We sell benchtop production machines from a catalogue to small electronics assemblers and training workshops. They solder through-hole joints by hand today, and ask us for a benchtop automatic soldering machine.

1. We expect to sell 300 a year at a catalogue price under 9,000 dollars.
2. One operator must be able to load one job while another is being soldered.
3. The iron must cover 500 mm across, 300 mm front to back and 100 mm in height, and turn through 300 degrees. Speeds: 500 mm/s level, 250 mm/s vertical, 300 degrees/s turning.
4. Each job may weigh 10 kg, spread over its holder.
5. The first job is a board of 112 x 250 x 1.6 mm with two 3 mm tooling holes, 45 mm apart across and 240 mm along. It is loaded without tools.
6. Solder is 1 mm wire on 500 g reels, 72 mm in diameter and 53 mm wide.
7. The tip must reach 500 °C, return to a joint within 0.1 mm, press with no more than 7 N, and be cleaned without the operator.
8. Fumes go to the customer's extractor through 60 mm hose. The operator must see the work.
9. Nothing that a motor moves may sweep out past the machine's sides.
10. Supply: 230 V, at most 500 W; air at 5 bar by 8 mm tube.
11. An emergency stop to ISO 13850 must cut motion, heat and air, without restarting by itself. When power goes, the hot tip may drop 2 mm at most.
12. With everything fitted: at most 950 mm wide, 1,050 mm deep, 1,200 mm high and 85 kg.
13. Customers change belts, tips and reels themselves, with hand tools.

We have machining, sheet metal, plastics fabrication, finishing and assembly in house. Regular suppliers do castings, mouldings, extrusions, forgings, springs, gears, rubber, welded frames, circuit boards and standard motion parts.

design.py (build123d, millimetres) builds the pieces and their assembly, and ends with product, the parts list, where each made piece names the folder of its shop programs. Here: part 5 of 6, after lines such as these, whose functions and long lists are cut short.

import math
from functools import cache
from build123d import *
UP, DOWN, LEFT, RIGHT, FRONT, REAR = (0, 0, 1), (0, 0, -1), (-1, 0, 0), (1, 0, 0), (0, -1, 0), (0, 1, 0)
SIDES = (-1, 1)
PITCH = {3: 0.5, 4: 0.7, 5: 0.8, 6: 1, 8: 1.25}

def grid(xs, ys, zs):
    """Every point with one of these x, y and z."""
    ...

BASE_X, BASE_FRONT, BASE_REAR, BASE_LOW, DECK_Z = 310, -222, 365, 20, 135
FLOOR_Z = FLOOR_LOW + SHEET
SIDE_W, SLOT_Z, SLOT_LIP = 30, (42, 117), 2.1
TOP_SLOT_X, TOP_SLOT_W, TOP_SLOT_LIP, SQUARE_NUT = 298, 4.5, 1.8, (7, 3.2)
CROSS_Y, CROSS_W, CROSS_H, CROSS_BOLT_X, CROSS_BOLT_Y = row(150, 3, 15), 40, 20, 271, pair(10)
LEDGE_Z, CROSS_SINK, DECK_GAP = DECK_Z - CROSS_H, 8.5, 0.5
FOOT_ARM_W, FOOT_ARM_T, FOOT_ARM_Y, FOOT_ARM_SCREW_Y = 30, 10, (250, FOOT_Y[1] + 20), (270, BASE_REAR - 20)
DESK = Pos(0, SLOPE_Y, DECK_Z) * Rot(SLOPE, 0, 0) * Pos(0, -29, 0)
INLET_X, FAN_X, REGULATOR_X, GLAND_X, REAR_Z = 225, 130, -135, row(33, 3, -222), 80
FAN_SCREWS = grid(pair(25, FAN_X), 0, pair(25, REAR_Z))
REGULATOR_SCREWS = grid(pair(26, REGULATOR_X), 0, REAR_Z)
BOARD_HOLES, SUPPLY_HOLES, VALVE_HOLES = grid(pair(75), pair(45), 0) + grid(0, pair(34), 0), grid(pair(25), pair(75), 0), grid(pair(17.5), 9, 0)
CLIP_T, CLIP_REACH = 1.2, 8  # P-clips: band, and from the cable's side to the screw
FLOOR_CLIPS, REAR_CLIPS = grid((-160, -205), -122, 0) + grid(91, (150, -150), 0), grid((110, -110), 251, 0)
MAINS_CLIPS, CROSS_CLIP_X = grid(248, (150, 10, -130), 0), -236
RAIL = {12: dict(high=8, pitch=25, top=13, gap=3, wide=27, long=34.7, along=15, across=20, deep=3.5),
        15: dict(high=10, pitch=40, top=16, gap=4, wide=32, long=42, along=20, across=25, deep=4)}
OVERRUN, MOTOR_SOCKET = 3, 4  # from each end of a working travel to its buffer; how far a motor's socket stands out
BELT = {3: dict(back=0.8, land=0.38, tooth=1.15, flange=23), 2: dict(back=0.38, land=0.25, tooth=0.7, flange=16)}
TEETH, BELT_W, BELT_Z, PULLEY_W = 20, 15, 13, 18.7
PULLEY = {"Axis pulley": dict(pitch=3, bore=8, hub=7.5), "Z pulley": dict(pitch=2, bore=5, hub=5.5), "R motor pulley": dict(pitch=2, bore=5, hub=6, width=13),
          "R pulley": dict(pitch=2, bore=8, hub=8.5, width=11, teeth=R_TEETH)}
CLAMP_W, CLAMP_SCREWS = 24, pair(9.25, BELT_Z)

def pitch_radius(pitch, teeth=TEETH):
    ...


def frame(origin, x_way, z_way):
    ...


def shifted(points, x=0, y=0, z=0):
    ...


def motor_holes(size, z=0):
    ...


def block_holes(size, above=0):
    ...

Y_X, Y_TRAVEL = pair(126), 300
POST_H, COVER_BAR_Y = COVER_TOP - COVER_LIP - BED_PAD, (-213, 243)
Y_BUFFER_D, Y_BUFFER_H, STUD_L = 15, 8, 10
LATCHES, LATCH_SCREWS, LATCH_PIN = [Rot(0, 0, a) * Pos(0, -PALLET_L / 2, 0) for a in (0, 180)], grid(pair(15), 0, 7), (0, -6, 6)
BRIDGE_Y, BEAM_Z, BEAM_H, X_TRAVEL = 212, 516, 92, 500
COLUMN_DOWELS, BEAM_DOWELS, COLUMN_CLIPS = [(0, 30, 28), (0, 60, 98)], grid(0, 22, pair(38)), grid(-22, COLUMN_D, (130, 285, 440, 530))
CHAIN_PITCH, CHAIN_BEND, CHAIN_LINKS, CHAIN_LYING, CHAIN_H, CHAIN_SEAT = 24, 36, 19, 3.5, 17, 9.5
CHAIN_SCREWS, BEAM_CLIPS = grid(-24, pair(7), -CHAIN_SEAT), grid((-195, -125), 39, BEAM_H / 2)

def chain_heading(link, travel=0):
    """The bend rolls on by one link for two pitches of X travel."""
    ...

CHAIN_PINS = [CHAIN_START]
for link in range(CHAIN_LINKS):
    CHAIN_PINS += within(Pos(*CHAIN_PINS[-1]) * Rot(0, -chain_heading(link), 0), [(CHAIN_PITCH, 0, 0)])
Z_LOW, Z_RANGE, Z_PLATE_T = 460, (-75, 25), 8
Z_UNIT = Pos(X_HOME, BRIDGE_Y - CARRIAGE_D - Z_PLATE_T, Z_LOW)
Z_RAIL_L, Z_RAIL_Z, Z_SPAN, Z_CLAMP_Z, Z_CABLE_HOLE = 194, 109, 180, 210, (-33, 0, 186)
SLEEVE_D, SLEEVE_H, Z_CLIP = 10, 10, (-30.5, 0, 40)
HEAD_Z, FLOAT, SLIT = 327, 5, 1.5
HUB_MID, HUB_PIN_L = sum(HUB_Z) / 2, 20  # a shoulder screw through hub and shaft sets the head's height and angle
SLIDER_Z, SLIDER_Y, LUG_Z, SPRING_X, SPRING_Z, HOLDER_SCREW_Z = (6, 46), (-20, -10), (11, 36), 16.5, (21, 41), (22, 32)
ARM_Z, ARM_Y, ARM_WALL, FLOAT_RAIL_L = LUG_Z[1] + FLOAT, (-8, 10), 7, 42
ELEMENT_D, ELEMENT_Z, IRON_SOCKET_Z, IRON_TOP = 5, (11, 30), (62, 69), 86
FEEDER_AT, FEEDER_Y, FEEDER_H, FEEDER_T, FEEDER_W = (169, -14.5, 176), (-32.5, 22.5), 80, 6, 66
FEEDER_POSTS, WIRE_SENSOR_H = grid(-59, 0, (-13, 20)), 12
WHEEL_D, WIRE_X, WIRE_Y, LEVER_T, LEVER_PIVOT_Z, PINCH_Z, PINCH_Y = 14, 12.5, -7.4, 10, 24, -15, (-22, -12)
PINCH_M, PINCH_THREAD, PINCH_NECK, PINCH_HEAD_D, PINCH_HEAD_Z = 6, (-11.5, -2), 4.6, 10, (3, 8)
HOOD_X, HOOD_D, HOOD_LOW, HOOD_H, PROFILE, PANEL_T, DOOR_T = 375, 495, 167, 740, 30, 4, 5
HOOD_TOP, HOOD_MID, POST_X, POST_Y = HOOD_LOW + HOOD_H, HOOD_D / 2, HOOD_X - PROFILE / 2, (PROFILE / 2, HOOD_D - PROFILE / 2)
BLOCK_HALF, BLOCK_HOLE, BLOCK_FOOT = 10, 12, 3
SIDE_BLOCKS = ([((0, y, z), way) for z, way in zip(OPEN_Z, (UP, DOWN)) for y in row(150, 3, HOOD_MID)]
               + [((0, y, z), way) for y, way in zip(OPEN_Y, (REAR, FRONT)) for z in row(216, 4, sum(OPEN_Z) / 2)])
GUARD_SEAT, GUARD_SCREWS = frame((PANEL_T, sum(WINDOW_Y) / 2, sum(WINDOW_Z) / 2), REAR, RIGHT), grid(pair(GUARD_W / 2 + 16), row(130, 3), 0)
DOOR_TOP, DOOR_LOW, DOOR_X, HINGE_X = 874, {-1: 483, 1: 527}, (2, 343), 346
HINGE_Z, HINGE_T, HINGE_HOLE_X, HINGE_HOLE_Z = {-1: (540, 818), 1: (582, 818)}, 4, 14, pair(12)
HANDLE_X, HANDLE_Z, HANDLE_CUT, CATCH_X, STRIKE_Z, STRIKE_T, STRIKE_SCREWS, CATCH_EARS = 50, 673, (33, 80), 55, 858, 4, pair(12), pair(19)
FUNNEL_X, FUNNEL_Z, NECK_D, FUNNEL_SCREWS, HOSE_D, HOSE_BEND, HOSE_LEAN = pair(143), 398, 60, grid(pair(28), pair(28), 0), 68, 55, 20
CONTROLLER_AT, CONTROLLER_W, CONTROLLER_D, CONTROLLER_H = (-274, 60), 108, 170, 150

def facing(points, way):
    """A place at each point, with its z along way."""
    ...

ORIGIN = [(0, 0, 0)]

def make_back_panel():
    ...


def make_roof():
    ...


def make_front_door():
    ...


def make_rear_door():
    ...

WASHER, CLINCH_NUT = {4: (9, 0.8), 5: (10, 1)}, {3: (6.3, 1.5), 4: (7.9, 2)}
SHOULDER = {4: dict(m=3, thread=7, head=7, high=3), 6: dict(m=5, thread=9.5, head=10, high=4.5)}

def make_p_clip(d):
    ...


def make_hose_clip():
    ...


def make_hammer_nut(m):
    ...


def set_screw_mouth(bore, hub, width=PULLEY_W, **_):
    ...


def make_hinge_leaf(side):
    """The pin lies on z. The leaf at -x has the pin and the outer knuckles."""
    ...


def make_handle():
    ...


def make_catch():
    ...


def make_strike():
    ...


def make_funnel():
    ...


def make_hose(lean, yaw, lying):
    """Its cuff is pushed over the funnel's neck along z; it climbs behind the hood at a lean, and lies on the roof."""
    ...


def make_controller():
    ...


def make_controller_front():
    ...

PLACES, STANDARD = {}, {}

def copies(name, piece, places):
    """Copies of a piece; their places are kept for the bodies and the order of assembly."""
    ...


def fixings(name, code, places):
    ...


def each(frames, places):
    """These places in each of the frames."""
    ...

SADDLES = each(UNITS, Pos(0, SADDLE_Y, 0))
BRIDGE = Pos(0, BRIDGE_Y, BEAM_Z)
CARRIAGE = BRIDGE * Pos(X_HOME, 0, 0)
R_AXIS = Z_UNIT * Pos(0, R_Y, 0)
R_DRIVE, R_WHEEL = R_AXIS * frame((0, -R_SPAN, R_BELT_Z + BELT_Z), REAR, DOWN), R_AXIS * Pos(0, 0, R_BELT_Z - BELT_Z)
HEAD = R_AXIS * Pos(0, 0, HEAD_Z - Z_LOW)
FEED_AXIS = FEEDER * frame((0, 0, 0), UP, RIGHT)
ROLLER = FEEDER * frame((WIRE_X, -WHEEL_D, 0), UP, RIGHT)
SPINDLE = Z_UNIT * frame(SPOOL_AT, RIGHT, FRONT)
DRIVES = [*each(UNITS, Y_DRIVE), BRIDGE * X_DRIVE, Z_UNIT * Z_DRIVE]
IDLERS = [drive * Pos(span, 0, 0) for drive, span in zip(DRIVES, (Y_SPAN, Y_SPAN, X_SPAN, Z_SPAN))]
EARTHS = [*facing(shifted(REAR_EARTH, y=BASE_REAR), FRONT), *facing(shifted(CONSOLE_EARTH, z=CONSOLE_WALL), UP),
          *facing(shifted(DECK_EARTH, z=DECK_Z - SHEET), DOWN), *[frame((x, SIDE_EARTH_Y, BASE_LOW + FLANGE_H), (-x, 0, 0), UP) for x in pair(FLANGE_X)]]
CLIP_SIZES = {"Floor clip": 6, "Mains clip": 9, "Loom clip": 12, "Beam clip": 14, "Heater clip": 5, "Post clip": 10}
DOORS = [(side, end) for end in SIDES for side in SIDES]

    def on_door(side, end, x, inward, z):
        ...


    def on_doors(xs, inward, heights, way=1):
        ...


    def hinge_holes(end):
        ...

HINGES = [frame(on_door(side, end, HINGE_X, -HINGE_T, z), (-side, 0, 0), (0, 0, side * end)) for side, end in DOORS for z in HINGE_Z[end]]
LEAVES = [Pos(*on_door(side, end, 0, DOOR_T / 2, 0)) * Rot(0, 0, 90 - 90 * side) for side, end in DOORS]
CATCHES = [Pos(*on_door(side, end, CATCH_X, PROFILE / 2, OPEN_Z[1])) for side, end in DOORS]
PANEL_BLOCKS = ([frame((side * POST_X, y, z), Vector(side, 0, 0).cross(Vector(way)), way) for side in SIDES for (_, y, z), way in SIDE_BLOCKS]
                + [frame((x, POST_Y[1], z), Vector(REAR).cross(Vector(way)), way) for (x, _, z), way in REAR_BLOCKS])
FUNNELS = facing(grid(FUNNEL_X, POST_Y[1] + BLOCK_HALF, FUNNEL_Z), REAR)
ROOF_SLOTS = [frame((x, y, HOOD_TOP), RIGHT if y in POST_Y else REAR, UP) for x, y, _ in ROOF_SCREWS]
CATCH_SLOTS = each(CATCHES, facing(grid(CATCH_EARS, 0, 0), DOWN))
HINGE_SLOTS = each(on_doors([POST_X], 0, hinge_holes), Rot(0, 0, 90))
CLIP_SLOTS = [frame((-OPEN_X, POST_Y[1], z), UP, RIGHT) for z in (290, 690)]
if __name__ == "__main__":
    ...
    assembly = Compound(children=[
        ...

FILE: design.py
        *fixings("Guard screw", "ISO7380 M4x16", each(PLACES["Guard washer"][:len(GUARD_SCREWS)], Pos(0, 0, WASHER[4][1]))),  # Guard screw
        *fixings("Guard nut", "ISO10511 M4", each(PLACES["Guard washer"][len(GUARD_SCREWS):], Pos(0, 0, WASHER[4][1]))),  # Guard nut
        *copies("Back panel", make_back_panel(), Pos(0, POST_Y[1] + BLOCK_HALF, 0)),  # Back panel
        *copies("Roof", make_roof(), Pos(0, 0, HOOD_TOP)),  # Roof
        *fixings("Roof screw", "ISO7380 M5x10", each(ROOF_SLOTS, Pos(0, 0, PANEL_T))),  # Roof screw
        *copies("Front door", make_front_door(), LEAVES[:2]),  # Front door
        *copies("Rear door", make_rear_door(), LEAVES[2:]),  # Rear door
        *copies("Post leaf", make_hinge_leaf(-1), HINGES),  # Post leaf
        *copies("Door leaf", make_hinge_leaf(1), HINGES),  # Door leaf
        *fixings("Post leaf screw", "ISO10642 M5x12", each(HINGE_SLOTS, Pos(0, 0, HINGE_T))),  # Post leaf screw
        *fixings("Door leaf screw", "ISO10642 M5x16", on_doors([HINGE_X - HINGE_HOLE_X], -HINGE_T, hinge_holes)),  # Door leaf screw

        *fixings("Door washer", "ISO7089 M5", on_doors([HINGE_X - HINGE_HOLE_X], DOOR_T, hinge_holes, -1)),  # Door washer
        *fixings("Door nut", "ISO10511 M5", each(PLACES["Door washer"], Pos(0, 0, WASHER[5][1]))),  # Door nut
        *copies("Door handle", make_handle(), on_doors([HANDLE_X], 0, lambda end: [HANDLE_Z])),  # Door handle
        *copies("Door strike", make_strike(), [Pos(*on_door(side, end, CATCH_X, DOOR_T + STRIKE_T / 2, STRIKE_Z)) for side, end in DOORS]),  # Door strike
        *fixings("Strike screw", "ISO7380 M4x10", on_doors([CATCH_X + x for x in STRIKE_SCREWS], 0, lambda end: [STRIKE_Z])),  # Strike screw
        *copies("Door catch", make_catch(), CATCHES),  # Door catch
        *fixings("Catch screw", "ISO7380 M5x10", each(CATCH_SLOTS, Pos(0, 0, PANEL_T))),  # Catch screw
        *copies("Fume funnel", make_funnel(), FUNNELS),  # Fume funnel
        *fixings("Funnel screw", "ISO7380 M4x12", each(FUNNELS, facing(shifted(FUNNEL_SCREWS, z=PANEL_T), UP))),  # Funnel screw
        *copies("Left hose", make_hose(HOSE_LEAN, 0, 135), FUNNELS[0] * Pos(0, 0, PANEL_T) * Rot(0, 0, HOSE_LEAN)),  # Left hose
        *copies("Right hose", make_hose(0, -4, 430), FUNNELS[1] * Pos(0, 0, PANEL_T)),  # Right hose
        *copies("Hose clip", make_hose_clip(), each(FUNNELS, Pos(0, 0, PANEL_T))),  # Hose clip
        *copies("Floor clip", make_p_clip(CLIP_SIZES["Floor clip"]), each(Pos(0, 0, FLOOR_Z), facing(FLOOR_CLIPS, UP) + [frame(p, FRONT, UP) for p in REAR_CLIPS])),  # Floor clip
        *copies("Mains clip", make_p_clip(CLIP_SIZES["Mains clip"]), facing(shifted(MAINS_CLIPS, z=FLOOR_Z), UP)),  # Mains clip
        *copies("Loom clip", make_p_clip(CLIP_SIZES["Loom clip"]), [frame(p, LEFT, DOWN) for p in grid(CROSS_CLIP_X, CROSS_Y[1:], LEDGE_Z)]
                + [frame(p, LEFT, REAR) for p in shifted(COLUMN_CLIPS, -BASE_X, BRIDGE_Y)]),  # Loom clip
        *copies("Beam clip", make_p_clip(CLIP_SIZES["Beam clip"]), [BRIDGE * frame(p, REAR, UP) for p in BEAM_CLIPS]),  # Beam clip
        *copies("Heater clip", make_p_clip(CLIP_SIZES["Heater clip"]), each(Z_UNIT, facing([Z_CLIP], FRONT))),  # Heater clip
        *copies("Post clip", make_p_clip(CLIP_SIZES["Post clip"]), each(CLIP_SLOTS, Rot(0, 0, -90))),  # Post clip
        *copies("Clip nut", make_hammer_nut(4), each(CLIP_SLOTS, Pos(0, 0, -SLOT_LIP))),  # Clip nut
        *fixings("Clip screw", "ISO7380 M4x8", [place * Pos(0, 0, 2 * CLIP_T) for name in CLIP_SIZES for place in PLACES[name]]),  # Clip screw
        *copies("Temperature controller", make_controller(), Pos(*CONTROLLER_AT, HOOD_TOP + PANEL_T)),  # Temperature controller
        *copies("Controller front", make_controller_front(), PLACES["Temperature controller"]),  # Controller front
    ])


    # ================================================================ Product
    def named(name, *numbers):
        """The copies of a piece: all, or those with these numbers."""
        return [f"{name}-{k}" for k in numbers or range(1, len(PLACES[name]) + 1)]

    def every(*names):
        return [copy for name in names for copy in named(name)]

    def share(k, count, *names):
        """The k-th of count equal shares of each piece's copies."""
        return [copy for name in names for copy in named(name)[k * len(PLACES[name]) // count:(k + 1) * len(PLACES[name]) // count]]

    def with_screws(clips):
        return clips + [f"Clip screw-{every(*CLIP_SIZES).index(clip) + 1}" for clip in clips]

    def place_of(copy):
        name, number = copy.rsplit("-", 1)
        return PLACES[name][int(number) - 1]

    def spot(place, *point):
        return [round(v, 3) for v in (place * Pos(*point or (0, 0, 0))).position]

    def heading(place, way=UP):
        return [round(v, 6) for v in (place * Pos(*way)).position - place.position]

    def made(material, finish, *names):
        return {name: {"folder": name.lower().replace(" ", "_"), "material": material, "finish": finish} for name in names}

    def bought(what, material, finish, grams, *threads, **more):
        return {"bought": what, "material": material, "finish": finish, "grams": grams, **({"threads": sum(threads, [])} if threads else {}), **more}

    def threads(points, way, d, length, male=False, pitch=None):
        return [{"male": male, "d": d, "pitch": pitch or PITCH[d], "from": list(p), "to": [a + length * b for a, b in zip(p, way)]} for p in points]

    EXTRUDED, PLATE, STEEL_SHEET, STAINLESS = "aluminium 6063-T6", "aluminium 6061-T6", "steel DC01", "stainless steel 303"
    WHITE, GREY, BLACK, GOLD = "#e4e5e3 paint", "#8b9094 paint", "#17181a paint", "brass"
    AXIS_MOTOR, Z_BRAKE_MOTOR = "stepper motor NEMA 23 x 56, 1.2 N m, 24 V 3 A", "stepper motor NEMA 17 x 60 with 0.4 N m power-off brake, 0.65 N m, 24 V 2 A"
    SMALL_MOTOR = "stepper motor NEMA 17 x 40, 0.42 N m, 24 V 1.5 A"
    NEMA_17_THREADS = threads(motor_holes(17), DOWN, 3, 4.5)
    STOP, ROCKER, SOCKET = "emergency stop head 22 mm, twist to release", "rocker switch, two poles, 250 V 16 A", "D-sub DE-9 socket"
    FAN, LATCH, HINGE = "fan 60 x 25, 24 V 2 W", "spring toggle latch 40, stainless", "butt hinge 48 x 38, stainless"
    HEATER = "soldering cartridge 48 V 150 W: heater and thermocouple swaged into a 1.2 copper tip, with 300 um of iron, a tinned face and a chromed shank"
    CONTROLLER = "soldering temperature controller 230 V 150 W with thermal cut-out and enable input"
    SOLDER, POWER = "solder wire 1 mm on its 500 g spool", "enclosed power supply 230 V to 24 V 10.4 A 250 W, at least 85% efficient, with terminal cover"

    PIECES = {
        **made(EXTRUDED, "aluminium", "Left side", "Right side", "Y bed", "Saddle", "Left column", "Right column", "Beam", "X cover",
               "Hood post", "Side rail", "Cross rail", "Hood bracket"),
        **made(EXTRUDED, WHITE, "Console", "Y cover"),
        **made(PLATE, "aluminium", "Cross member", "Corner block", "Y front plate", "Y rear plate", "Y front stop", "Y rear stop", "Y anchor", "Cover bar", "Fixture bar",
               "Idler fork", "X idler fork", "X cover cap", "X carriage", "X stop bar", "X anchor", "Z plate", "Z cheek", "Z top", "Tension block", "Z slide", "Z anchor", "R housing", "R retainer",
               "R motor bracket", "R home disc", "Sensor spacer", "Swivel block", "Feeder plate", "Feeder body", "Pinch lever", "Spindle", "Spool collar", "Air jet"),
        **made(PLATE, "#55585c paint", "Left cap", "Right cap"),
        **made(PLATE, "#17181a anodised", "Table", "Fixture base", "Fixture corner", "Cleaner block", "Cleaner back", "Waste drawer"),
        **made(PLATE, GOLD, "Hub", "Tilt plate", "Tilt arm", "Slider", "Iron holder", "Iron ring"),
        **made("phenolic laminate", "black plastic", "Pallet", "Long slot lid", "Cross slot lid"),
        **made("galvanised steel DX51D", "zinc steel", "Floor", "Home flag"),
        **made("structural steel S355", "zinc steel", "Chain shelf", "Cleaner plate", "Foot arm"),
        **made(STEEL_SHEET, WHITE, "Deck", "Rear panel"),
        **made(STEEL_SHEET, GREY, "Z cover", "Feeder cover"),
        **made(STEEL_SHEET, BLACK, "Cleaner hood", "Cleaner side"),
        **made("stainless steel 304", "stainless steel", "Column cap", "Panel plate", "Lid strip", "Cleaner baffle"),
        **made(STAINLESS, "stainless steel", "Needle rod", "Jet rod", "Pinch roller"),
        **made("stainless steel 420", "stainless steel", "R shaft"),
        **made("brass C360", "brass", "Wire guide"),
        **made("brass C360", "nickel", "Pinch screw"),
        **made("steel C45", "blackened steel", "Feed wheel"),
        **made("spring steel", "steel", "Head spring", "Pinch spring"),
        **made("acrylic", "clear", "Left panel", "Right panel", "Feeder guard", "Back panel", "Roof", "Front door", "Rear door"),
        **made("FR4", "green plastic", "Motion board"),
        **{name: {"bought": code, "finish": "blackened steel" if name == "Panel screw" else "nickel"} for name, code in STANDARD.items()},
        "R bearing outer": {"bought": "BEARING 6001"},
        "R bearing inner": {"bought": "BEARING 6001"},
        "Roller bearing outer": {"bought": "BEARING 623"},
        "Roller bearing inner": {"bought": "BEARING 623"},
        "Foot": bought("rubber foot 40 x 20 with M8 stud", "rubber", "black rubber", 48, threads(ORIGIN, DOWN, 8, 23, True)),
        "Rear foot": bought("rubber foot 40 x 10 with M8 x 10 stud", "rubber", "black rubber", 24, threads(ORIGIN, DOWN, 8, FOOT_ARM_T, True)),
        "Y buffer": bought("polyurethane buffer 15 x 8 with M4 x 10 stud, 90 Shore A", "TPU", "black rubber", 4, threads(ORIGIN, DOWN, 4, STUD_L, True)),
        "X buffer": bought("polyurethane buffer 10 x 8 with M4 x 10 stud, 90 Shore A", "TPU", "black rubber", 2, threads(ORIGIN, DOWN, 4, STUD_L, True)),
        "Z stop sleeve": bought("polyurethane sleeve 10 x 4 x 10, 90 Shore A", "TPU", "black rubber", 0.8),
        "Lid dowel": bought("grooved pin ISO 8745 4 x 16", "steel", "steel", 1.6),
        "Disc pin": bought("spring pin ISO 8752 3 x 20", "spring steel", "blackened steel", 0.7),
        "Round pin": bought("hardened locating pin 8 g6, round, tapered head, ground shank 6 m6", "steel", "steel", 4.8),
        "Diamond pin": bought("hardened locating pin 8 g6, diamond, tapered head, ground shank 6 m6", "steel", "steel", 4.2),
        "Tooling pin": bought("hardened locating pin 2.9 g6, round, small head 2 long, ground shank 3 m6 x 10", "steel", "steel", 0.65),
        "Column diamond pin": bought("hardened locating pin 6 f7, diamond, lands 0.8 wide, ground shank 4 m6", "steel", "steel", 1.3),
        "Locating bush": bought("hardened bush DIN 179 8 x 12 x 10", "steel", "steel", 4.9),
        "Lid pad": bought("self-adhesive silicone pad 8 x 2, 30 Shore A", "silicone", "black rubber", 0.12),
        "Wave spring": bought("wave spring washer 27.6 x 22 for bearing 6001, 2.5 free, 40 N at 1", "spring steel", "blackened steel", 0.6),
        "Long slot strip": bought("cover strip for slot 8, cut to 402", "PVC", "light grey plastic", 7, flexible=True),
        "Short slot strip": bought("cover strip for slot 8, cut to 162", "PVC", "light grey plastic", 3, flexible=True),
        "Long top strip": bought("cover strip for slot 4.5, cut to 156", "PVC", "light grey plastic", 2, flexible=True),
        "Short top strip": bought("cover strip for slot 4.5, cut to 60", "PVC", "light grey plastic", 0.8, flexible=True),
        "Square nut": bought("square nut M4, 7 x 3.2", "steel", "zinc steel", 1, threads(ORIGIN, DOWN, 4, SQUARE_NUT[1])),
        "Drawer knob": bought("knob 14 x 12 with M4 x 6 stud", "aluminium", "#17181a anodised", 3, threads(ORIGIN, DOWN, 4, 6, True)),
        "Power supply": bought(POWER, "aluminium", "aluminium", 735, threads(SUPPLY_HOLES, UP, 4, 5)),
        "Supply terminals": bought(POWER, "PBT-GF30", "black plastic", 25),
        "Lead grommet": bought("split rubber grommet for hole 13, wall 6", "rubber", "black rubber", 1.2),
        "Loom grommet": bought("split rubber grommet for hole 22, wall 8", "rubber", "black rubber", 2.3),
        "Stepper driver": bought("microstep driver 20 to 50 V, 4.2 A peak", "aluminium", "black paint", 230),
        "Stop relay": bought("safety relay 24 V, two channels, monitored reset, four force-guided paths of 8 A", "PBT-GF30", "black plastic", 220),
        "Distribution block": bought("distribution block, two poles of five ways, 25 A, with a blade fuse", "PA6", "black plastic", 35),
        "Terminal strip": bought("finger-safe terminal strip, six ways, 250 V 16 A", "PA6", "black plastic", 30),
        "Earth block": bought("earth terminal block, ten ways of 2.5 mm2, with serrated feet", "brass", "brass", 85),
        "Earth washer": bought("toothed lock washer DIN 6798 A 4.3", "steel", "zinc steel", 0.2),
        "Mains filter": bought("mains filter 250 V 6 A", "steel", "zinc steel", 100),
        "Filter terminals": bought("mains filter 250 V 6 A", "PBT-GF30", "black plastic", 8),
        "Earth tag": bought("ring terminal M4 for the protective earth", "brass", "brass", 1.5),
        "Air valve": bought("solenoid valve 2/2, 24 V 3 W, 4 mm push-in ports", "aluminium", "aluminium", 110),
        "Air regulator": bought("air filter regulator with gauge, 8 mm in, 4 mm out", "aluminium", "grey paint", 220,
                                threads(shifted(REGULATOR_SCREWS, -REGULATOR_X, 0, -REAR_Z), REAR, 4, 4)),
        **{name: bought("push-in fitting M5 for 4 mm tube", "brass", "nickel", 5, threads(ORIGIN, DOWN, 5, 4, True)) for name in ("Air fitting", "Tube fitting")},
        "Mains inlet": bought("snap-in mains inlet IEC 60320 C14 with T5 A fuse", "PA6", "black plastic", 25),
        "Fan frame": bought(FAN, "PBT-GF30", "black plastic", 38),
        "Fan rotor": bought(FAN, "PBT-GF30", "black plastic", 22),
        "Cable gland": bought("cable gland M20 x 1.5 with a multi-hole insert", "PA6", "black plastic", 10, threads(ORIGIN, DOWN, 20, 9, True, 1.5)),
        "Gland nut": bought("lock nut M20 x 1.5", "PA6", "black plastic", 2, threads(ORIGIN, UP, 20, 5, pitch=1.5)),
        "Push button": bought("metal push button 19 mm, 24 V 2 A", "stainless steel", "stainless steel", 24, threads(ORIGIN, DOWN, 19, 16, True, 1)),
        "Button nut": bought("panel nut M19 x 1", "brass", "nickel", 3.5, threads(ORIGIN, UP, 19, 3, pitch=1)),
        "Stop collar": bought(STOP, "PA6", "#e39a1c plastic", 18, threads(ORIGIN, DOWN, 22, 18, True, 1)),
        "Stop mushroom": bought(STOP, "PA6", "#c8141e plastic", 10),
        "Stop contacts": bought("contact block 2 NC, 24 V 6 A, on its M22 x 1 ring", "PA6", "black plastic", 28, threads(ORIGIN, UP, 22, 16, pitch=1)),
        "Rocker switch": bought(ROCKER, "PA6", "black plastic", 13),
        "Green rocker": bought(ROCKER, "PC", "#12805a plastic", 1.6),
        "Red rocker": bought(ROCKER, "PC", "#c8241e plastic", 1.6),
        "Pendant socket": bought(SOCKET, "steel", "nickel", 6),
        "Socket insert": bought(SOCKET, "PBT-GF30", "#1f7fc0 plastic", 1.5),
        "Axis motor": bought(AXIS_MOTOR, "steel", "black paint", 670),
        "Axis motor shaft": bought(AXIS_MOTOR, "steel", "steel", 30),
        "Z motor": bought(Z_BRAKE_MOTOR, "steel", "black paint", 660, NEMA_17_THREADS),
        "Z motor shaft": bought(Z_BRAKE_MOTOR, "steel", "steel", 17),
        "R motor": bought(SMALL_MOTOR, "steel", "black paint", 270, NEMA_17_THREADS),
        "R motor shaft": bought(SMALL_MOTOR, "steel", "steel", 12),
        "Feed motor": bought(SMALL_MOTOR, "steel", "black paint", 270, NEMA_17_THREADS),
        "Feed motor shaft": bought(SMALL_MOTOR, "steel", "steel", 10),
        **{name: bought(f"timing pulley {what}", "aluminium", "aluminium", grams, threads([set_screw_mouth(**PULLEY[name])], REAR, 3, 4))
           for name, what, grams in (("Axis pulley", "3M, 20 teeth, for 15 mm, bore 8", 13), ("Z pulley", "2GT, 20 teeth, for 15 mm, bore 5", 7),
                                     ("R motor pulley", "2GT, 20 teeth, for 9 mm, bore 5", 5.5), ("R pulley", "2GT, 60 teeth, for 9 mm, bore 8", 33))},
        "Axis idler": bought("toothed idler 3M, 20 teeth, on two ball bearings", "aluminium", "aluminium", 9),
        "Axis idler bearings": bought("toothed idler 3M, 20 teeth, on two ball bearings", "steel", "steel", 4),
        "Z idler": bought("toothed idler 2GT, 20 teeth, on two ball bearings", "aluminium", "aluminium", 3),
        "Z idler bearings": bought("toothed idler 2GT, 20 teeth, on two ball bearings", "steel", "steel", 4),
        "Y belt": bought("timing belt 858-3M-15, polyurethane with steel cords, welded endless", "TPU", "black rubber", 32, flexible=True),
        "X belt": bought("timing belt 1182-3M-15, polyurethane with steel cords, welded endless", "TPU", "black rubber", 44, flexible=True),
        "Z belt": bought("timing belt 400-2GT-15 with glass cords", "rubber", "black rubber", 9, flexible=True),
        "R belt": bought("timing belt 172-2GT-9 with glass cords", "rubber", "black rubber", 2.3, flexible=True),
        "Belt clamp": bought("toothed clamp plate 3M for 15 mm", "aluminium", "aluminium", 7, threads(grid(0, BELT[3]["land"] - pitch_radius(3), CLAMP_SCREWS), REAR, 3, 5)),
        "Z belt clamp": bought("toothed clamp plate 2GT for 15 mm", "aluminium", "aluminium", 7, threads(grid(0, BELT[2]["land"] - pitch_radius(2), CLAMP_SCREWS), REAR, 3, 5)),
        "Home sensor": bought("slotted photoelectric sensor 24 V 15 mA, NPN", "PBT-GF30", "black plastic", 2),
        "Y rail": bought("profile rail MGN12, 410 long", "steel", "steel", 258),
        "X rail": bought("profile rail MGN15, 618 long", "steel", "steel", 655),
        "Z rail": bought(f"profile rail MGN15, {Z_RAIL_L} long", "steel", "steel", 205),
        "Y block": bought("profile rail block MGN12C", "steel", "steel", 34, threads(block_holes(12), DOWN, 3, RAIL[12]["deep"])),
        "X block": bought("profile rail block MGN15C", "steel", "steel", 59, threads(block_holes(15), DOWN, 3, RAIL[15]["deep"])),
        "Z block": bought("profile rail block MGN15C, preloaded", "steel", "steel", 59, threads(block_holes(15), DOWN, 3, RAIL[15]["deep"])),
        "Cover post": bought("hexagon standoff M3 x 25, male and female", "brass", "nickel", 5.5, threads(ORIGIN, DOWN, 3, 6, True),
                             threads([(0, 0, POST_H)], DOWN, 3, 8)),
        "Feeder post": bought("hexagon standoff M3 x 55, male and female", "brass", "nickel", 12, threads(ORIGIN, DOWN, 3, 6, True),
                              threads([(0, 0, FEEDER_Y[1] - FEEDER_Y[0])], DOWN, 3, 8)),
        "Wire sensor": bought("solder wire motion sensor 24 V 15 mA, NPN, M5 ports", "PBT-GF30", "light grey plastic", 5, threads(ORIGIN, DOWN, 5, 4, True),
                              threads([(0, 0, WIRE_SENSOR_H)], DOWN, 5, 5)),
        "Workpiece": bought("circuit board to be soldered", "FR4", "#16452c plastic", 83, prop=True),
        "Latch base": bought(LATCH, "stainless steel", "stainless steel", 7),
        "Latch hook": bought(LATCH, "stainless steel", "stainless steel", 8),
        "Column nut": bought("hammer nut M6 for slot 8", "steel", "zinc steel", 3.2, threads([(0, 0, 1.6)], DOWN, 6, 5.8)),
        "Hood nut": bought("hammer nut M5 for slot 8", "steel", "zinc steel", 3.5, threads([(0, 0, 1.6)], DOWN, 5, 5.8)),
        "Clip nut": bought("hammer nut M4 for slot 8", "steel", "zinc steel", 3.8, threads([(0, 0, 1.6)], DOWN, 4, 5.8)),
        **{name: bought(f"nylon P-clip for cables, {d} mm", "PA6", "black plastic", d / 5) for name, d in CLIP_SIZES.items()},
        "Hose clip": bought("worm-drive hose clip 50 to 70, band 9", "stainless steel", "stainless steel", 22),
        "Chain foot": bought("drag chain 14 x 25, fixed end with tie comb", "PA6", "black plastic", 5),
        "Chain link": bought("drag chain 14 x 25, link with a snap-open crossbar", "PA6", "black plastic", 4),
        "Chain head": bought("drag chain 14 x 25, moving end with tie comb", "PA6", "black plastic", 5),
        "Float rail": bought("profile rail MGN12, 42 long", "steel", "steel", 27),
        "Float block": bought("profile rail block MGN12C", "steel", "steel", 34, threads(block_holes(12), DOWN, 3, RAIL[12]["deep"])),
        "Float stop screw": bought("shoulder screw 6 x 30, M5", "steel", "steel", 10.5, threads([(0, 0, LUG_Z[0] - ARM_Z)], DOWN, 5, SHOULDER[6]["thread"], True)),
        "Lever pivot": bought("shoulder screw 4 x 10, M3", "steel", "steel", 2, threads([(0, 0, -LEVER_T)], DOWN, 3, SHOULDER[4]["thread"], True)),
        "Hub pin": bought("shoulder screw 4 x 20, M3", "steel", "steel", 3, threads([(0, 0, -HUB_PIN_L)], DOWN, 3, SHOULDER[4]["thread"], True)),
        "Iron": bought("barrel for a soldering cartridge, with a GX16-5 socket", "stainless steel", "stainless steel", 70, threads([(0, 0, -22.5)], DOWN, 10, 9.5, True, 0.75),
                       threads([(0, 0, IRON_SOCKET_Z[0])], UP, 16, IRON_SOCKET_Z[1] - IRON_SOCKET_Z[0], True, 1)),
        "Heater plug": bought("keyed plug GX16-5, 5 A", "brass", "nickel", 15, threads([(0, 0, IRON_SOCKET_Z[0])], UP, 16, IRON_SOCKET_Z[1] - IRON_SOCKET_Z[0], pitch=1)),
        "Tip": bought(HEATER, "copper", "nickel", 6),
        "Cartridge stem": bought(HEATER, "stainless steel", "stainless steel", 2),
        "Heater element": bought(HEATER, "stainless steel", "stainless steel", 2),
        "Tip sleeve": bought("tip sleeve nut M10 x 0.75", "stainless steel", "#7d6c55 paint", 22, threads([(0, 0, -22.5)], DOWN, 10, 10.5, pitch=0.75)),
        "Needle": bought("solder feed needle 1.2 in its holder", "stainless steel", "stainless steel", 11),
        "Spool": bought(SOLDER, "PS", "#2fa866 plastic", 30),
        "Solder coil": bought(SOLDER, "tin", "tin", 500),
        "Panel block": bought("die-cast panel block M5 for profile 30", "aluminium", "aluminium", 11, threads([(0, BLOCK_HALF, BLOCK_HOLE)], FRONT, 5, 5)),
        "Post leaf": bought(HINGE, "stainless steel", "stainless steel", 32),
        "Door leaf": bought(HINGE, "stainless steel", "stainless steel", 24),
        "Door handle": bought("snap-in flush pull 100 x 48", "ABS", "chrome", 15, inside="black plastic"),
        "Door strike": bought("strike plate for a magnetic catch, two M4", "steel", "nickel", 19, threads(grid(STRIKE_SCREWS, STRIKE_T / 2, 0), FRONT, 4, STRIKE_T)),
        "Door catch": bought("magnetic catch 20 N", "PA6", "light grey plastic", 14),
        "Fume funnel": bought("clear suction funnel 172 for 60 mm hose, four M4", "PC", "clear", 160, threads(FUNNEL_SCREWS, DOWN, 4, 9)),
        # The hoses end open on the roof, for a fume extractor that is a machine of its own
        "Left hose": bought("corrugated fume hose 60 with push-on cuff, 0.8 m", "PVC", "#a9aaa8 plastic", 300, flexible=True),
        "Right hose": bought("corrugated fume hose 60 with push-on cuff, 1.1 m", "PVC", "#a9aaa8 plastic", 400, flexible=True),
        "Temperature controller": bought(CONTROLLER, "steel", "#b9bab6 paint", 2600),
        "Controller front": bought(CONTROLLER, "ABS", "black plastic", 50),
    }
    PIECES["Pinch screw"]["threads"] = threads([(0, 0, PINCH_THREAD[0])], UP, PINCH_M, PINCH_THREAD[1] - PINCH_THREAD[0], True)
    PIECES["Feeder body"]["threads"] = threads([(LEVER_T / 2, FEEDER_Y[0], PINCH_Z)], REAR, PINCH_M, 6)

    # ---- What moves as one
    Y_NAMES, DRIVE_NAMES = ("Y1", "Y2"), ("Y1", "Y2", "X", "Z")
    TABLES, DOOR_NAMES = ("left table", "right table"), ("front left door", "front right door", "rear left door", "rear right door")
    MOVED, CARRIER = (*TABLES, "carriage", "slide"), ("frame", "frame", "frame", "carriage")
    STATORS, SHAFTS, PULLEYS = every("Axis motor", "Z motor"), every("Axis motor shaft", "Z motor shaft"), every("Axis pulley", "Z pulley")
    WHEELS, WHEEL_BEARINGS = every("Axis idler", "Z idler"), every("Axis idler bearings", "Z idler bearings")
    BELTS, CLAMPS = every("Y belt", "X belt", "Z belt"), every("Belt clamp", "Z belt clamp")
    COLUMN_COPIES = every("Left column", "Right column")
    LID_COPIES, DOOR_COPIES, HOSES = every("Long slot lid", "Cross slot lid"), every("Front door", "Rear door"), every("Left hose", "Right hose")
    BODIES = {
        "frame": named("Left side"),
        **{table: share(k, 2, "Y block", "Saddle", "Saddle screw", "Y anchor", "Y anchor screw", "Y clamp screw", "Table", "Table bolt", "Table dowel",
                        "Fixture base", "Fixture bolt", "Fixture corner", "Corner screw", "Pallet", "Lid dowel", "Workpiece", "Fixture bar", "Bar screw",
                        "Locating bush", "Corner dowel", "Round pin", "Diamond pin", "Pallet foot", "Tooling pin", "Lid pad", "Latch base", "Latch screw")
           + share(k, 4, "Home flag", "Flag screw") + [CLAMPS[k], LID_COPIES[k]] + named("Lid strip")[k:] for k, table in enumerate(TABLES)},
        "carriage": every("X carriage", "X block", "Carriage screw", "X anchor", "X anchor screw", "X clamp screw", "Chain head", "Chain shelf", "Shelf screw",
                          "Z plate", "Z plate bolt", "Z rail", "Z rail screw", "Z motor", "Z motor screw", "Z idler bearings", "Z belt", "Z stop sleeve", "Z stop screw",
                          "Tension block", "Tension block screw", "Z tension screw", "Z cheek", "Cheek screw", "Z top", "Z top screw", "Z cover", "Z cover screw", "Feeder plate",
                          "Feeder plate screw", "Feeder body", "Feeder screw", "Feed motor", "Feed motor screw", "Lever pivot", "Pinch spring", "Pinch screw", "Wire guide",
                          "Tube fitting", "Feeder cover", "Feeder cover screw", "Spindle", "Spindle screw", "Spool collar", "Collar set screw", "Loom grommet",
                          "X stop bar", "Stop bar screw", "Carriage dowel", "Sensor spacer", "Z sensor screw", "Wire sensor", "Feeder post")
        + [CLAMPS[2], "Idler pin-4", "Idler set screw-4", "Home sensor-4"] + with_screws(named("Heater clip")) + share(2, 4, "Home flag", "Flag screw")
        + share(2, 3, "Idler fork", "Fork screw", "Lead grommet") + share(1, 2, "Chain screw"),
        "slide": every("Z slide", "Z block", "Slide screw", "Z anchor", "Z anchor screw", "Z belt clamp", "Z clamp screw", "R housing", "R housing screw",
                       "R bearing outer", "Wave spring", "R retainer", "Retainer screw", "R motor bracket", "R bracket screw", "R motor", "R motor screw", "R belt", "R stop pin")
        + share(3, 4, "Home flag", "Flag screw", "Sensor screw") + ["Home sensor-5"],
        "R rotor": every("R motor shaft", "R motor pulley") + ["Pulley set screw-5"],
        "head": every("R shaft", "R bearing inner", "R pulley", "R home disc", "Disc pin", "Hub", "Hub screw", "Hub pin", "Tilt plate", "Tilt arm",
                      "Tilt washer", "Tilt screw", "Float block", "Float block screw", "Float stop screw", "Head spring") + ["Pulley set screw-6"],
        "iron": every("Slider", "Iron holder", "Holder screw", "Iron ring", "Ring screw", "Iron", "Heater element", "Iron set screw", "Tip", "Tip sleeve", "Knuckle screw",
                      "Knuckle nut", "Needle rod", "Needle", "Float rail", "Float rail screw", "Heater plug", "Cartridge stem")
        + named("Swivel block", 1, 2, 3) + named("Swivel set screw", 1, 2, 3) + named("Swivel screw", 1),
        "feed wheel": every("Feed motor shaft", "Feed wheel", "Wheel set screw"),
        "pinch lever": every("Pinch lever", "Roller bearing inner", "Roller screw"),
        "pinch roller": every("Pinch roller", "Roller bearing outer"),
        "spool": every("Spool", "Solder coil"),
        "fan": named("Fan rotor"),
        "left hose": ["Left hose-1", "Hose clip-1"],
        "right hose": ["Right hose-1", "Hose clip-2"],
        **{f"{axis} rotor": [SHAFTS[k], PULLEYS[k], f"Pulley set screw-{k + 1}"] for k, axis in enumerate(DRIVE_NAMES)},
        **{f"{axis} idler": [WHEELS[k]] for k, axis in enumerate(DRIVE_NAMES)},
        **{f"latch {k + 1}": [hook] for k, hook in enumerate(named("Latch hook"))},
        **{name: [DOOR_COPIES[k]] + share(k, 4, "Door leaf", "Door leaf screw", "Door washer", "Door nut", "Door handle", "Door strike", "Strike screw")
           for k, name in enumerate(DOOR_NAMES)},
        **{f"link {k + 1}": [link] for k, link in enumerate(named("Chain link"))},
    }

    def joined(kind, firsts, seconds):
        """Each of the first copies with its share of the second."""
        return [[first, seconds[k * len(seconds) // len(firsts)], kind] for k, first in enumerate(firsts)]

    # The drives' set screws and the fixing screws of all axes go in with threadlocker; screws that are set by hand or pass through acrylic go in dry.
    JOINS = [
        *joined("press", every("Board standoff", "Floor nut", "Valve nut"), named("Floor")),
        *[join for name in ("Column dowel", "Column diamond pin") for join in joined("press", named(name), COLUMN_COPIES)],
        *joined("press", named("Carriage dowel"), named("X carriage")),
        *[join for name in ("Locating bush", "Corner dowel") for join in joined("press", named(name), named("Fixture base"))],
        *[join for name in ("Round pin", "Diamond pin", "Pallet foot", "Tooling pin") for join in joined("press", named(name), named("Pallet"))],
        *joined("press", named("R stop pin"), named("R motor bracket")),
        *joined("press", every("R shaft", "R home disc"), named("Disc pin")),
        *joined("press", named("Table dowel"), named("Table")),
        *joined("press", named("Lid dowel"), named("Pallet")),
        *joined("press", named("R bearing inner"), named("R shaft")),
        *joined("press", named("Wire guide"), named("Feeder body")),
        *joined("glue", named("Roller bearing outer"), named("Pinch roller")),
        *joined("glue", named("Drawer magnet"), named("Waste drawer")),
        *joined("glue", named("Lid pad"), LID_COPIES),
        *joined("glue", named("Lid strip"), named("Long slot lid")),
        *joined("magnet", named("Drawer magnet"), named("Cleaner plate")),
        *[join for name in ("Long slot strip", "Short slot strip", "Long top strip", "Short top strip") for join in joined("snap", named(name), every("Left side", "Right side"))],
        *joined("snap", named("Lead grommet"), every("Y bed", "Feeder plate")),
        *joined("snap", named("Loom grommet"), named("Z plate")),
        *joined("snap", named("Mains inlet"), named("Rear panel")),
        *joined("snap", named("Rocker switch"), named("Console")),
        *joined("snap", named("Door handle"), DOOR_COPIES),
        *joined("clamp", named("Hub"), named("R shaft")),
        *joined("clamp", named("Iron ring"), named("Iron holder")),
        *joined("clamp", named("Hose clip"), HOSES),
        *joined("rests", named("Pallet"), named("Fixture base")),  # its two pins stand in the bushes; it is lifted out to be loaded
        *joined("rests", named("Workpiece"), named("Pallet")),  # on two tooling pins, under the lid's pads
        *joined("rests", LID_COPIES, named("Pallet")),  # two pins locate it, and the latches draw it down
        *joined("rests", named("Temperature controller"), named("Roof")),
    ]

    def joint(kind, name, on, moves, place, way=UP, **more):
        return {"name": name, "type": kind, "on": on, "moves": moves, "at": spot(place), "axis": heading(place, way), **more}

    def chain_bent(link, travel=0):
        return chain_heading(link, travel) - chain_heading(link - 1, travel)

    def chain_angle(link, travel):
        return chain_bent(link, travel) - chain_bent(link)

    def x_pose(x):
        return {"X": x, **{f"chain {k + 1}": chain_angle(k, x) for k in range(1, CHAIN_LINKS) if k != CHAIN_LINKS - 2}}

    R_RANGE, LEVER_LIFT, LATCH_OPEN, DOOR_OPEN, HOSE_PULL = 150, 4, 28, 180, 420
    HOSES_OFF = {"left hose": HOSE_PULL, "right hose": HOSE_PULL}
    Y_ENDS, X_ENDS, Z_ENDS = ([low - OVERRUN, high + OVERRUN] for low, high in ((0, Y_TRAVEL), (0, X_TRAVEL), Z_RANGE))  # from buffer to buffer
    JOINTS = [
        *[joint("slide", axis, "frame", table, saddle, REAR, range=Y_ENDS) for axis, table, saddle in zip(Y_NAMES, TABLES, SADDLES)],
        joint("slide", "X", "frame", "carriage", CARRIAGE, RIGHT, range=X_ENDS),
        joint("slide", "Z", "carriage", "slide", Z_UNIT * Pos(0, 0, Z_RAIL_Z), range=Z_ENDS, after=x_pose(10 * CHAIN_PITCH)),  # clear of the cleaner
        joint("hinge", "R", "slide", "head", R_AXIS, range=[-R_RANGE, R_RANGE]),
        joint("hinge", "R rotor", "slide", "R rotor", R_DRIVE, DOWN),
        joint("hinge", "feed", "carriage", "feed wheel", FEED_AXIS, DOWN),
        joint("slide", "float", "head", "iron", HEAD * Pos(SPRING_X, 0, SPRING_Z[0]), range=[0, FLOAT]),
        joint("hinge", "pinch", "carriage", "pinch lever", place_of("Lever pivot-1"), DOWN, range=[0, LEVER_LIFT]),
        joint("hinge", "roller", "pinch lever", "pinch roller", ROLLER),
        joint("hinge", "spool", "carriage", "spool", SPINDLE),
        joint("hinge", "fan", "frame", "fan", place_of("Fan rotor-1")),
        *[joint("hinge", f"{axis} rotor", on, f"{axis} rotor", at) for axis, on, at in zip(DRIVE_NAMES, CARRIER, DRIVES)],
        *[joint("hinge", f"{axis} idler", on, f"{axis} idler", at) for axis, on, at in zip(DRIVE_NAMES, CARRIER, IDLERS)],
        *[joint("hinge", f"latch {k + 1}", TABLES[k // 2], f"latch {k + 1}", at * Pos(*LATCH_PIN), RIGHT, range=[0, LATCH_OPEN],
                holds_by=[f"Latch base-{k + 1}", f"Latch hook-{k + 1}"]) for k, at in enumerate(PLACES["Latch base"])],
        joint("slide", "left hose", "frame", "left hose", FUNNELS[0], range=[0, HOSE_PULL], comes_out=True),
        joint("slide", "right hose", "frame", "right hose", FUNNELS[1], range=[0, HOSE_PULL], comes_out=True, after={"left hose": HOSE_PULL}),
        *[joint("hinge", name, "frame", name, HINGES[2 * k], DOWN, range=[0, DOOR_OPEN], **({"after": HOSES_OFF} if DOORS[k][1] > 0 else {}))
          for k, name in enumerate(DOOR_NAMES)],
        *[joint("hinge", f"chain {k + 1}", f"link {k}" if k else "frame", f"link {k + 1}", Pos(*CHAIN_PINS[k]), FRONT, limp=True,
                range=[-1 - chain_bent(k), CHAIN_BEND + 1 - chain_bent(k)]) for k in range(CHAIN_LINKS)],
    ]
    STOPS = [
        *[(axis, Y_ENDS[end], f"Saddle-{k + 1}", f"Y buffer-{2 * k + end + 1}") for k, axis in enumerate(Y_NAMES) for end in (0, 1)],
        *[("X", X_ENDS[end], "X stop bar-1", f"X buffer-{end + 1}") for end in (0, 1)],
        *[("Z", Z_ENDS[end], f"Z block-{end + 1}", f"Z stop sleeve-{end + 1}") for end in (0, 1)],
        ("float", 0, "Slider-1", "Float stop screw-1"), ("float", FLOAT, "Slider-1", "Tilt arm-1"),
        ("pinch", 0, "Pinch roller-1", "Feed wheel-1"), ("pinch", LEVER_LIFT, "Pinch lever-1", "Pinch screw-1"),
        *[(f"latch {k + 1}", 0, f"Latch hook-{k + 1}", LID_COPIES[k // 2]) for k in range(4)],
        *[(name, 0, f"Door strike-{k + 1}", f"Door catch-{k + 1}") for k, name in enumerate(DOOR_NAMES)],
    ]
    # Each motor draws its slide by the toothed belt that the slide is clamped to: 60 mm a turn in X and Y, 40 in Z.
    # The belts are set to 35 N a strand in X and Y, 25 in Z and 16 in R: enough for the rated pull, and within what the motors' bearings take.
    BELT_PITCHES, BELT_WAYS = (3, 3, 3, 2), (1, 1, 1, -1)
    COUPLES = [
        *[{"follows": f"{axis} rotor", "drive": axis, "ratio": way * 360 / (TEETH * pitch), "cable": True} for axis, pitch, way in zip(DRIVE_NAMES, BELT_PITCHES, BELT_WAYS)],
        *[{"follows": f"{axis} idler", "drive": f"{axis} rotor", "between": [WHEELS[k], PULLEYS[k]], "belt": BELTS[k]} for k, axis in enumerate(DRIVE_NAMES)],
        {"follows": "R rotor", "drive": "R", "between": ["R motor pulley-1", "R pulley-1"], "belt": "R belt-1"},
        {"follows": "roller", "drive": "feed", "between": ["Pinch roller-1", "Feed wheel-1"], "friction": True},
    ]

    # ---- Order of assembly
    def listed(what):
        """Copies, from a list of them, from one copy or group, or from a piece's name."""
        return what if isinstance(what, list) else named(what) if what in PLACES else [what]

    def first(what):
        return [{"put": listed(what)}]

    def put(what, way, travel=60):
        return [{"put": listed(what), "from": list(way), "travel": travel}]

    def led(what, *moves):
        return [{"put": listed(what), "path": [list(move) for move in moves]}]

    def laid(what, how):
        return [{"put": [copy], "in_place": how} for copy in listed(what)]

    def fit(*whats, way=UP, travel=None):
        """Each copy comes along its own axis; those that come the same way share a step."""
        steps = []
        for what in whats:
            ways = {}
            for copy in listed(what):
                ways.setdefault((copy.rsplit("-", 1)[0], *heading(place_of(copy), way)), []).append(copy)
            for (name, *along), same in ways.items():
                steps += put(same, along, travel or int((STANDARD.get(name, "") + "x25").split("x")[1]) + 5)
        return steps

    def quarter_turned(what):
        return [{"put": [copy], "turn": {"at": spot(place_of(copy)), "axis": heading(place_of(copy)), "angle": 90}, "from": heading(place_of(copy)), "travel": 20}
                for copy in listed(what)]

    def group(name, *steps):
        return [{"group": name, "steps": sum(steps, [])}]

    def motor_steps(k, screws):
        return (group(f"{DRIVE_NAMES[k]} motor", first([STATORS[k], SHAFTS[k]]), fit(PULLEYS[k], f"Pulley set screw-{k + 1}"))
                + put(f"@{DRIVE_NAMES[k]} motor", heading(DRIVES[k], DOWN), 90) + fit(screws))

    def belt_steps(k):
        return put([WHEELS[k], WHEEL_BEARINGS[k]], heading(IDLERS[k], LEFT), 25) + laid(BELTS[k], "wound") + fit(share(k, 4, "Idler pin", "Idler set screw"))

    def clamped_belt_steps(k, anchor, screws):
        """The clamp is closed on the belt's run at the bench, and goes in with it."""
        name = f"{DRIVE_NAMES[k]} clamp"
        return group(name, first(CLAMPS[k]), put(anchor, heading(DRIVES[k], FRONT), 20), fit(screws)) + put(f"@{name}", heading(DRIVES[k])) + belt_steps(k)

    def y_unit_steps(k):
        def own(*names):
            return share(k, 2, *names)
        blocks = own("Y block")
        stops = [group(f"{stop} with buffer", first(stop), fit(buffer)) + put(f"@{stop} with buffer", UP, 40)
                 for stop, buffer in zip(own("Y front stop", "Y rear stop"), own("Y buffer"))]
        return (group(f"{Y_NAMES[k]} bed", first(own("Y bed")), motor_steps(k, share(k, 3, "Axis motor screw")), fit(own("Y rail", "Y rail screw")),
                      put(blocks[1::2], FRONT, 150), put(blocks[::2], FRONT, 100), *stops, fit(own("Y stop screw", "Cover post")),
                      fit(share(k, 3, "Lead grommet"), f"Home sensor-{k + 1}", share(k, 4, "Sensor screw")))
                + put(f"@{Y_NAMES[k]} bed", UP, 100) + fit(own("Bed screw"), share(k, 3, "Idler fork", "Fork screw"))
                + clamped_belt_steps(k, own("Y anchor"), own("Y clamp screw"))
                + group(f"{Y_NAMES[k]} saddle", first(own("Saddle")), fit(share(k, 4, "Home flag", "Flag screw")))
                + put(f"@{Y_NAMES[k]} saddle", UP) + fit(own("Saddle screw", "Y anchor screw")) + fit(own("Y front plate", "Y rear plate"), way=FRONT)
                + fit(share(k, 4, "End bolt", "End screw"), share(k + 2, 4, "End bolt", "End screw"))
                + fit(own("Y tension screw", "Cover bar", "Y cover", "Y cover screw", "Table", "Table bolt", "Table dowel"))
                + group(f"fixture {k + 1}", first(own("Fixture base")), fit(own("Locating bush", "Corner dowel", "Fixture corner", "Corner screw")))
                + put(f"@fixture {k + 1}", UP, 30) + fit(own("Fixture bolt")))

    def pallet_steps(k):
        def own(*names):
            return share(k, 2, *names)
        latches = [put(share(2 * k + end, 4, "Latch base", "Latch hook"), way, 20) for end, way in enumerate((FRONT, REAR))]
        return (group(f"lid {k + 1}", first(LID_COPIES[k]), fit(own("Fixture bar", "Bar screw"), named("Lid strip")[k:]), put(own("Lid pad"), DOWN, 10))
                + group(f"pallet {k + 1}", first(own("Pallet")), fit(own("Round pin", "Diamond pin", "Pallet foot"), way=DOWN),
                        fit(own("Lid dowel")), put(own("Tooling pin"), UP, 20), fit(own("Workpiece")), put(f"@lid {k + 1}", UP, 20), *latches, fit(own("Latch screw")))
                + put(f"@pallet {k + 1}", UP, 40))

    def door_steps(k):
        out = (0, DOORS[k][1], 0)
        hinges = [put(share(2 * k + n, 8, "Post leaf", "Door leaf"), out, 20) for n in (0, 1)]
        return (group(DOOR_NAMES[k], first(DOOR_COPIES[k]), *hinges, fit(share(k, 4, "Door leaf screw", "Door washer", "Door nut", "Door handle")),
                      put(share(k, 4, "Door strike"), (0, -DOORS[k][1], 0), 20), fit(share(k, 4, "Strike screw")))
                + put(f"@{DOOR_NAMES[k]}", out) + fit(share(k, 4, "Post leaf screw")))

    def earth_steps(k):
        return fit(every("Earth bolt", "Side earth bolt")[k], share(k, len(EARTHS), "Earth tag", "Earth washer", "Earth nut"))

    def column_steps(k):
        name = f"{COLUMN_COPIES[k]} with dowels"
        return (group(name, first(COLUMN_COPIES[k]), fit(share(k, 2, "Column dowel", "Column diamond pin", "X buffer", "Column cap", "Column cap screw")))
                + put(f"@{name}", (SIDES[k], 0, 0)) + fit(share(k, 2, "Column bolt")))

    FAN_NUTS = [led(nut, (0, -8, 0), (x - FAN_X, 0, 0)) for nut, (x, _, _) in zip(named("Fan nut"), FAN_SCREWS)]
    ORDER = [
        *first("Left side"), *put("Cross member", UP), *put("Right side", RIGHT), *fit("Cross bolt"),
        *fit("Long slot strip", "Short slot strip", way=LEFT), *put("Square nut", REAR, 270), *fit("Long top strip", "Short top strip"),
        *quarter_turned("Column nut"), *earth_steps(3), *earth_steps(4), *fit("Foot", with_screws(named("Loom clip", 1, 2))),
        # Floor, rear panel and console go on first. The electrics are then wired from above, and the deck closes them.
        *group("rear panel", first("Rear panel"), put(every("Fan frame", "Fan rotor"), FRONT, 30), fit("Fan screw"), *FAN_NUTS, put("Air regulator", REAR, 30),
               put("Mains inlet", REAR, 40), fit("Regulator screw", "Cable gland", "Gland nut"), earth_steps(0)),
        *group("floor", first("Floor"), fit("Floor nut", "Valve nut"), fit("Board standoff", way=DOWN),
               put(every("Power supply", "Supply terminals"), UP), put(every("Mains filter", "Filter terminals"), UP),
               fit("Supply screw", "Stepper driver", "Stop relay", "Distribution block", "Terminal strip", "Earth block", "Unit screw", "Air valve", "Valve screw",
                   "Motion board", "Board screw", with_screws(every("Floor clip", "Mains clip"))), put("@rear panel", REAR), fit("Floor screw")),
        *put("@floor", REAR, 620), *fit("Rear screw"),
        *put("Foot arm", DOWN), *fit("Foot arm screw", "Rear foot"),
        *put("Corner block", FRONT), *fit("Corner bolt"),
        *group("console", first("Console"), earth_steps(1), fit("Push button"), fit("Button nut", travel=28),
               put(every("Stop collar", "Stop mushroom"), heading(DESK), 30),
               fit("Stop contacts", travel=17), put(["Rocker switch-1", "Green rocker-1"], FRONT, 40), put(["Rocker switch-2", "Red rocker-1"], FRONT, 40),
               put(every("Pendant socket", "Socket insert"), FRONT, 20), fit("Socket screw")),
        *put("@console", FRONT), *put("Left cap", LEFT), *put("Right cap", RIGHT), *fit("Cap screw"),
        *group("deck", first("Deck"), earth_steps(2)), *put("@deck", UP), *fit("Deck screw"),
        *y_unit_steps(0), *y_unit_steps(1), *pallet_steps(0), *pallet_steps(1),
        *group("air jet", first("Air jet"), put("Jet rod", DOWN, 20), fit("Jet screw", "Air fitting-3"), put("Swivel block-4", DOWN, 30), fit("Swivel set screw-4")),
        *group("cleaner hood", first("Cleaner hood"), put("Cleaner baffle", RIGHT), fit("Baffle screw", "Baffle nut")),
        *group("cleaner", first("Cleaner block"), fit(named("Air fitting", 1, 2)), put("@air jet", FRONT, 30), fit("Swivel screw-2"), put("@cleaner hood", UP, 70),
               put("Cleaner back", REAR, 20), put("Cleaner side", RIGHT, 20), fit("Cleaner screw"), put("Cleaner plate", DOWN, 30), fit("Cleaner bolt")),
        *put("@cleaner", UP), *fit("Cleaner plate screw"),
        *group("waste drawer", first("Waste drawer"), fit("Drawer magnet", way=DOWN), fit("Drawer knob")), *put("@waste drawer", LEFT, 100),
        *group("carriage", first("X carriage"), put("X stop bar", REAR, 20), fit("Stop bar screw", "Carriage dowel")),
        *group("beam", first("Beam"), motor_steps(2, share(2, 3, "Axis motor screw")), fit("X idler fork", travel=50),
               fit("X fork screw", "X rail", "X rail screw"), put(named("X block", 3, 4), LEFT, 130), put(named("X block", 1, 2), LEFT),
               clamped_belt_steps(2, "X anchor", "X clamp screw"), put("@carriage", FRONT), fit("Carriage screw", "X anchor screw")),
        *column_steps(0), *put("@beam", RIGHT, 30), *fit(share(0, 2, "Beam bolt")), *column_steps(1),
        *fit(share(1, 2, "Beam bolt"), "X tension screw", share(2, 4, "Home flag", "Flag screw"), with_screws(named("Loom clip")[2:])),
        *put("Home sensor-3", LEFT, 30), *fit(share(2, 4, "Sensor screw")),
        *put("X cover", FRONT), *fit("X cover cap", way=RIGHT), *fit("X cap screw", "X cover screw"),
        *group("spindle of R", first("R shaft"), put(share(0, 2, "R bearing inner", "R bearing outer"), DOWN, 100), put(share(1, 2, "R bearing inner", "R bearing outer"), UP),
               put("Wave spring", UP, 40), put("R housing", UP, 70), put("R retainer", DOWN, 100), fit("Retainer screw"), put("R pulley", UP), fit("Pulley set screw-6")),
        *group("drive of R", first(every("R motor", "R motor shaft")), fit("R motor pulley", "Pulley set screw-5")),
        *group("bracket of R", first("R motor bracket"), fit("R stop pin")),
        *group("Z slide", first("Z slide"), put("Z anchor", RIGHT, 20), fit("Z anchor screw", share(3, 4, "Home flag", "Flag screw")),
               put("@bracket of R", FRONT, 20), fit("R bracket screw")),
        *group("Z unit", first("Z plate"), motor_steps(3, "Z motor screw"), fit("Loom grommet", "Z rail", "Z rail screw"), put("Z block-1", UP, 220), put("Z block-2", UP, 170),
               fit(share(0, 2, "Z stop sleeve", "Z stop screw"), share(2, 3, "Idler fork", "Fork screw"), "Tension block", "Tension block screw"), belt_steps(3),
               fit("Z tension screw", with_screws(named("Heater clip"))),
               led("Z belt clamp", (2, 0, 0), (0, -60, 0)), put("@Z slide", FRONT), fit("Slide screw", "Z clamp screw", "Sensor spacer", "Home sensor-4", "Z sensor screw"),
               fit(share(1, 2, "Z stop sleeve", "Z stop screw")), put("Z cheek", FRONT), fit("Cheek screw")),
        *put("@Z unit", FRONT, 150), *fit("Z plate bolt"),
        *put("@spindle of R", DOWN, 80), *fit("R housing screw", "R home disc", "Disc pin"), *put("Home sensor-5", LEFT, 24), *fit(share(3, 4, "Sensor screw")),
        *put("@drive of R", UP, 40), *laid("R belt", "wound"), *fit("R motor screw"),
        *group("roller", first("Pinch roller"), put(every("Roller bearing outer", "Roller bearing inner"), RIGHT, 10)),
        *group("lever", first("Pinch lever"), put("@roller", RIGHT, 10), fit("Roller screw"), put("Pinch spring", FRONT, 15)),
        *group("feeder", first("Feeder body"), put(every("Feed motor", "Feed motor shaft"), LEFT), fit("Feed motor screw", "Feed wheel", "Wheel set screw"),
               put("@lever", RIGHT, 30), fit("Lever pivot"), put("Feeder plate", REAR, 20), fit("Feeder screw", "Lead grommet-3", "Feeder post"), put("Feeder cover", FRONT),
               fit("Feeder cover screw", "Pinch screw", "Wire guide", "Wire sensor", "Tube fitting", "Spindle", "Spindle screw"), put("Chain shelf", REAR, 20), fit("Shelf screw")),
        *put("@feeder", RIGHT, 80), *fit("Feeder plate screw", "Z top", "Z top screw"), *put("Z cover", FRONT, 140), *fit("Z cover screw"),
        *put(every("Spool", "Solder coil"), FRONT, 80), *fit("Spool collar", "Collar set screw"),
        *fit("Chain foot", "Chain head", "Chain screw", with_screws(named("Beam clip"))),
        *laid("Chain link", "threaded"),  # the chain comes as one length, is threaded into place and snaps into its two ends; the leads are laid in under its crossbars
        *group("needle", first("Needle rod"), put("Swivel block-2", DOWN, 20), fit("Swivel set screw-2"), put("Swivel block-3", FRONT, 20),
               fit("Knuckle screw", "Knuckle nut"), fit("Needle", travel=65), fit("Swivel set screw-3", "Swivel block-1", "Swivel set screw-1")),
        *group("iron", first("Iron holder"), put("Iron", UP, 120), fit("Iron set screw", "Heater plug"),
               put(every("Tip", "Heater element", "Cartridge stem"), DOWN, 40), put("Tip sleeve", DOWN), put("Iron ring", DOWN, 90),
               fit("Ring screw"), put("Slider", REAR, 20), fit("Holder screw", "Float rail", "Float rail screw"), put("Float block", UP, 50), fit("Head spring"),
               put("@needle", RIGHT), fit("Swivel screw-1")),
        *group("head", first("Tilt arm"), put("@iron", FRONT, 40), fit("Float block screw"), fit("Float stop screw", travel=50), put("Tilt plate", LEFT, 20),
               put("Hub", UP, 30), fit("Tilt washer", "Tilt screw")),
        *put("@head", DOWN, 28), *fit("Hub pin", "Hub screw"),
        *fit("Hood bracket", way=RIGHT), *fit("Bracket screw"),
        *group("hood", first("Side rail"), put("Cross rail", UP), fit("Joint screw"), put("Hood post", UP, HOOD_H + 20), quarter_turned(every("Hood nut", "Clip nut")),
               fit(with_screws(named("Post clip"))),
               *[fit(named("Panel block")[k:k + len(SIDE_BLOCKS)], named("Block screw")[k:k + len(SIDE_BLOCKS)], travel=35)
                 for k in range(0, len(PANEL_BLOCKS), len(SIDE_BLOCKS))]),
        *put("@hood", UP, 650), *fit("Hood screw"),
        *group("left panel", first("Left panel"), put("Panel plate-1", RIGHT, 20), fit(share(0, 2, "Plate screw"))), *put("@left panel", LEFT),
        *group("right panel", first("Right panel"), put("Panel plate-2", LEFT, 20), fit(share(1, 2, "Plate screw")),
               fit("Feeder guard", share(0, 2, "Guard washer"), "Guard screw", share(1, 2, "Guard washer"), "Guard nut")), *put("@right panel", RIGHT),
        *group("back panel", first("Back panel"), put("Fume funnel", FRONT), fit("Funnel screw")), *put("@back panel", REAR, 130), *fit("Panel screw"),
        *put("Door catch", DOWN, 20), *fit("Catch screw", "Roof", "Roof screw"), *[step for k in range(4) for step in door_steps(k)],
        *[step for hose, clip in zip(HOSES, named("Hose clip")) for step in group(f"{hose} with clip", first(hose), put(clip, FRONT, 20)) + put(f"@{hose} with clip", REAR)],
        *put(every("Temperature controller", "Controller front"), UP),
    ]

    # ---- Cables and tubes
    def cable(d, finish, *way, bend=0):
        """Straight legs with round corners. A body's name in the way holds for the legs that follow it."""
        body, corners, through = "frame", [], []
        for item in way:
            if isinstance(item, str):
                body = item
            else:
                corners.append((body, Vector(item)))
        for k, ((_, start), (body, end)) in enumerate(zip(corners, corners[1:])):
            along, length = (end - start).normalized(), (end - start).length
            trim = min(max(bend, 4 * d), length / 2 if 0 < k < len(corners) - 2 else max(length / 2, min(length, 3.6 * d)))
            ends = [start + along * (trim if k else 0), end - along * (trim if k < len(corners) - 2 else 0)]
            through += [[body, [round(v, 2) for v in p], [round(v, 4) for v in along]] for p in ends[:1 + ((ends[1] - ends[0]).length > 1)]]
        return {"d": d, "finish": finish, "through": through}

    def bridge(d, finish, start, end, z):
        """From one terminal up, over, and down to another."""
        return cable(d, finish, start, (*start[:2], z), (*end[:2], z), end)
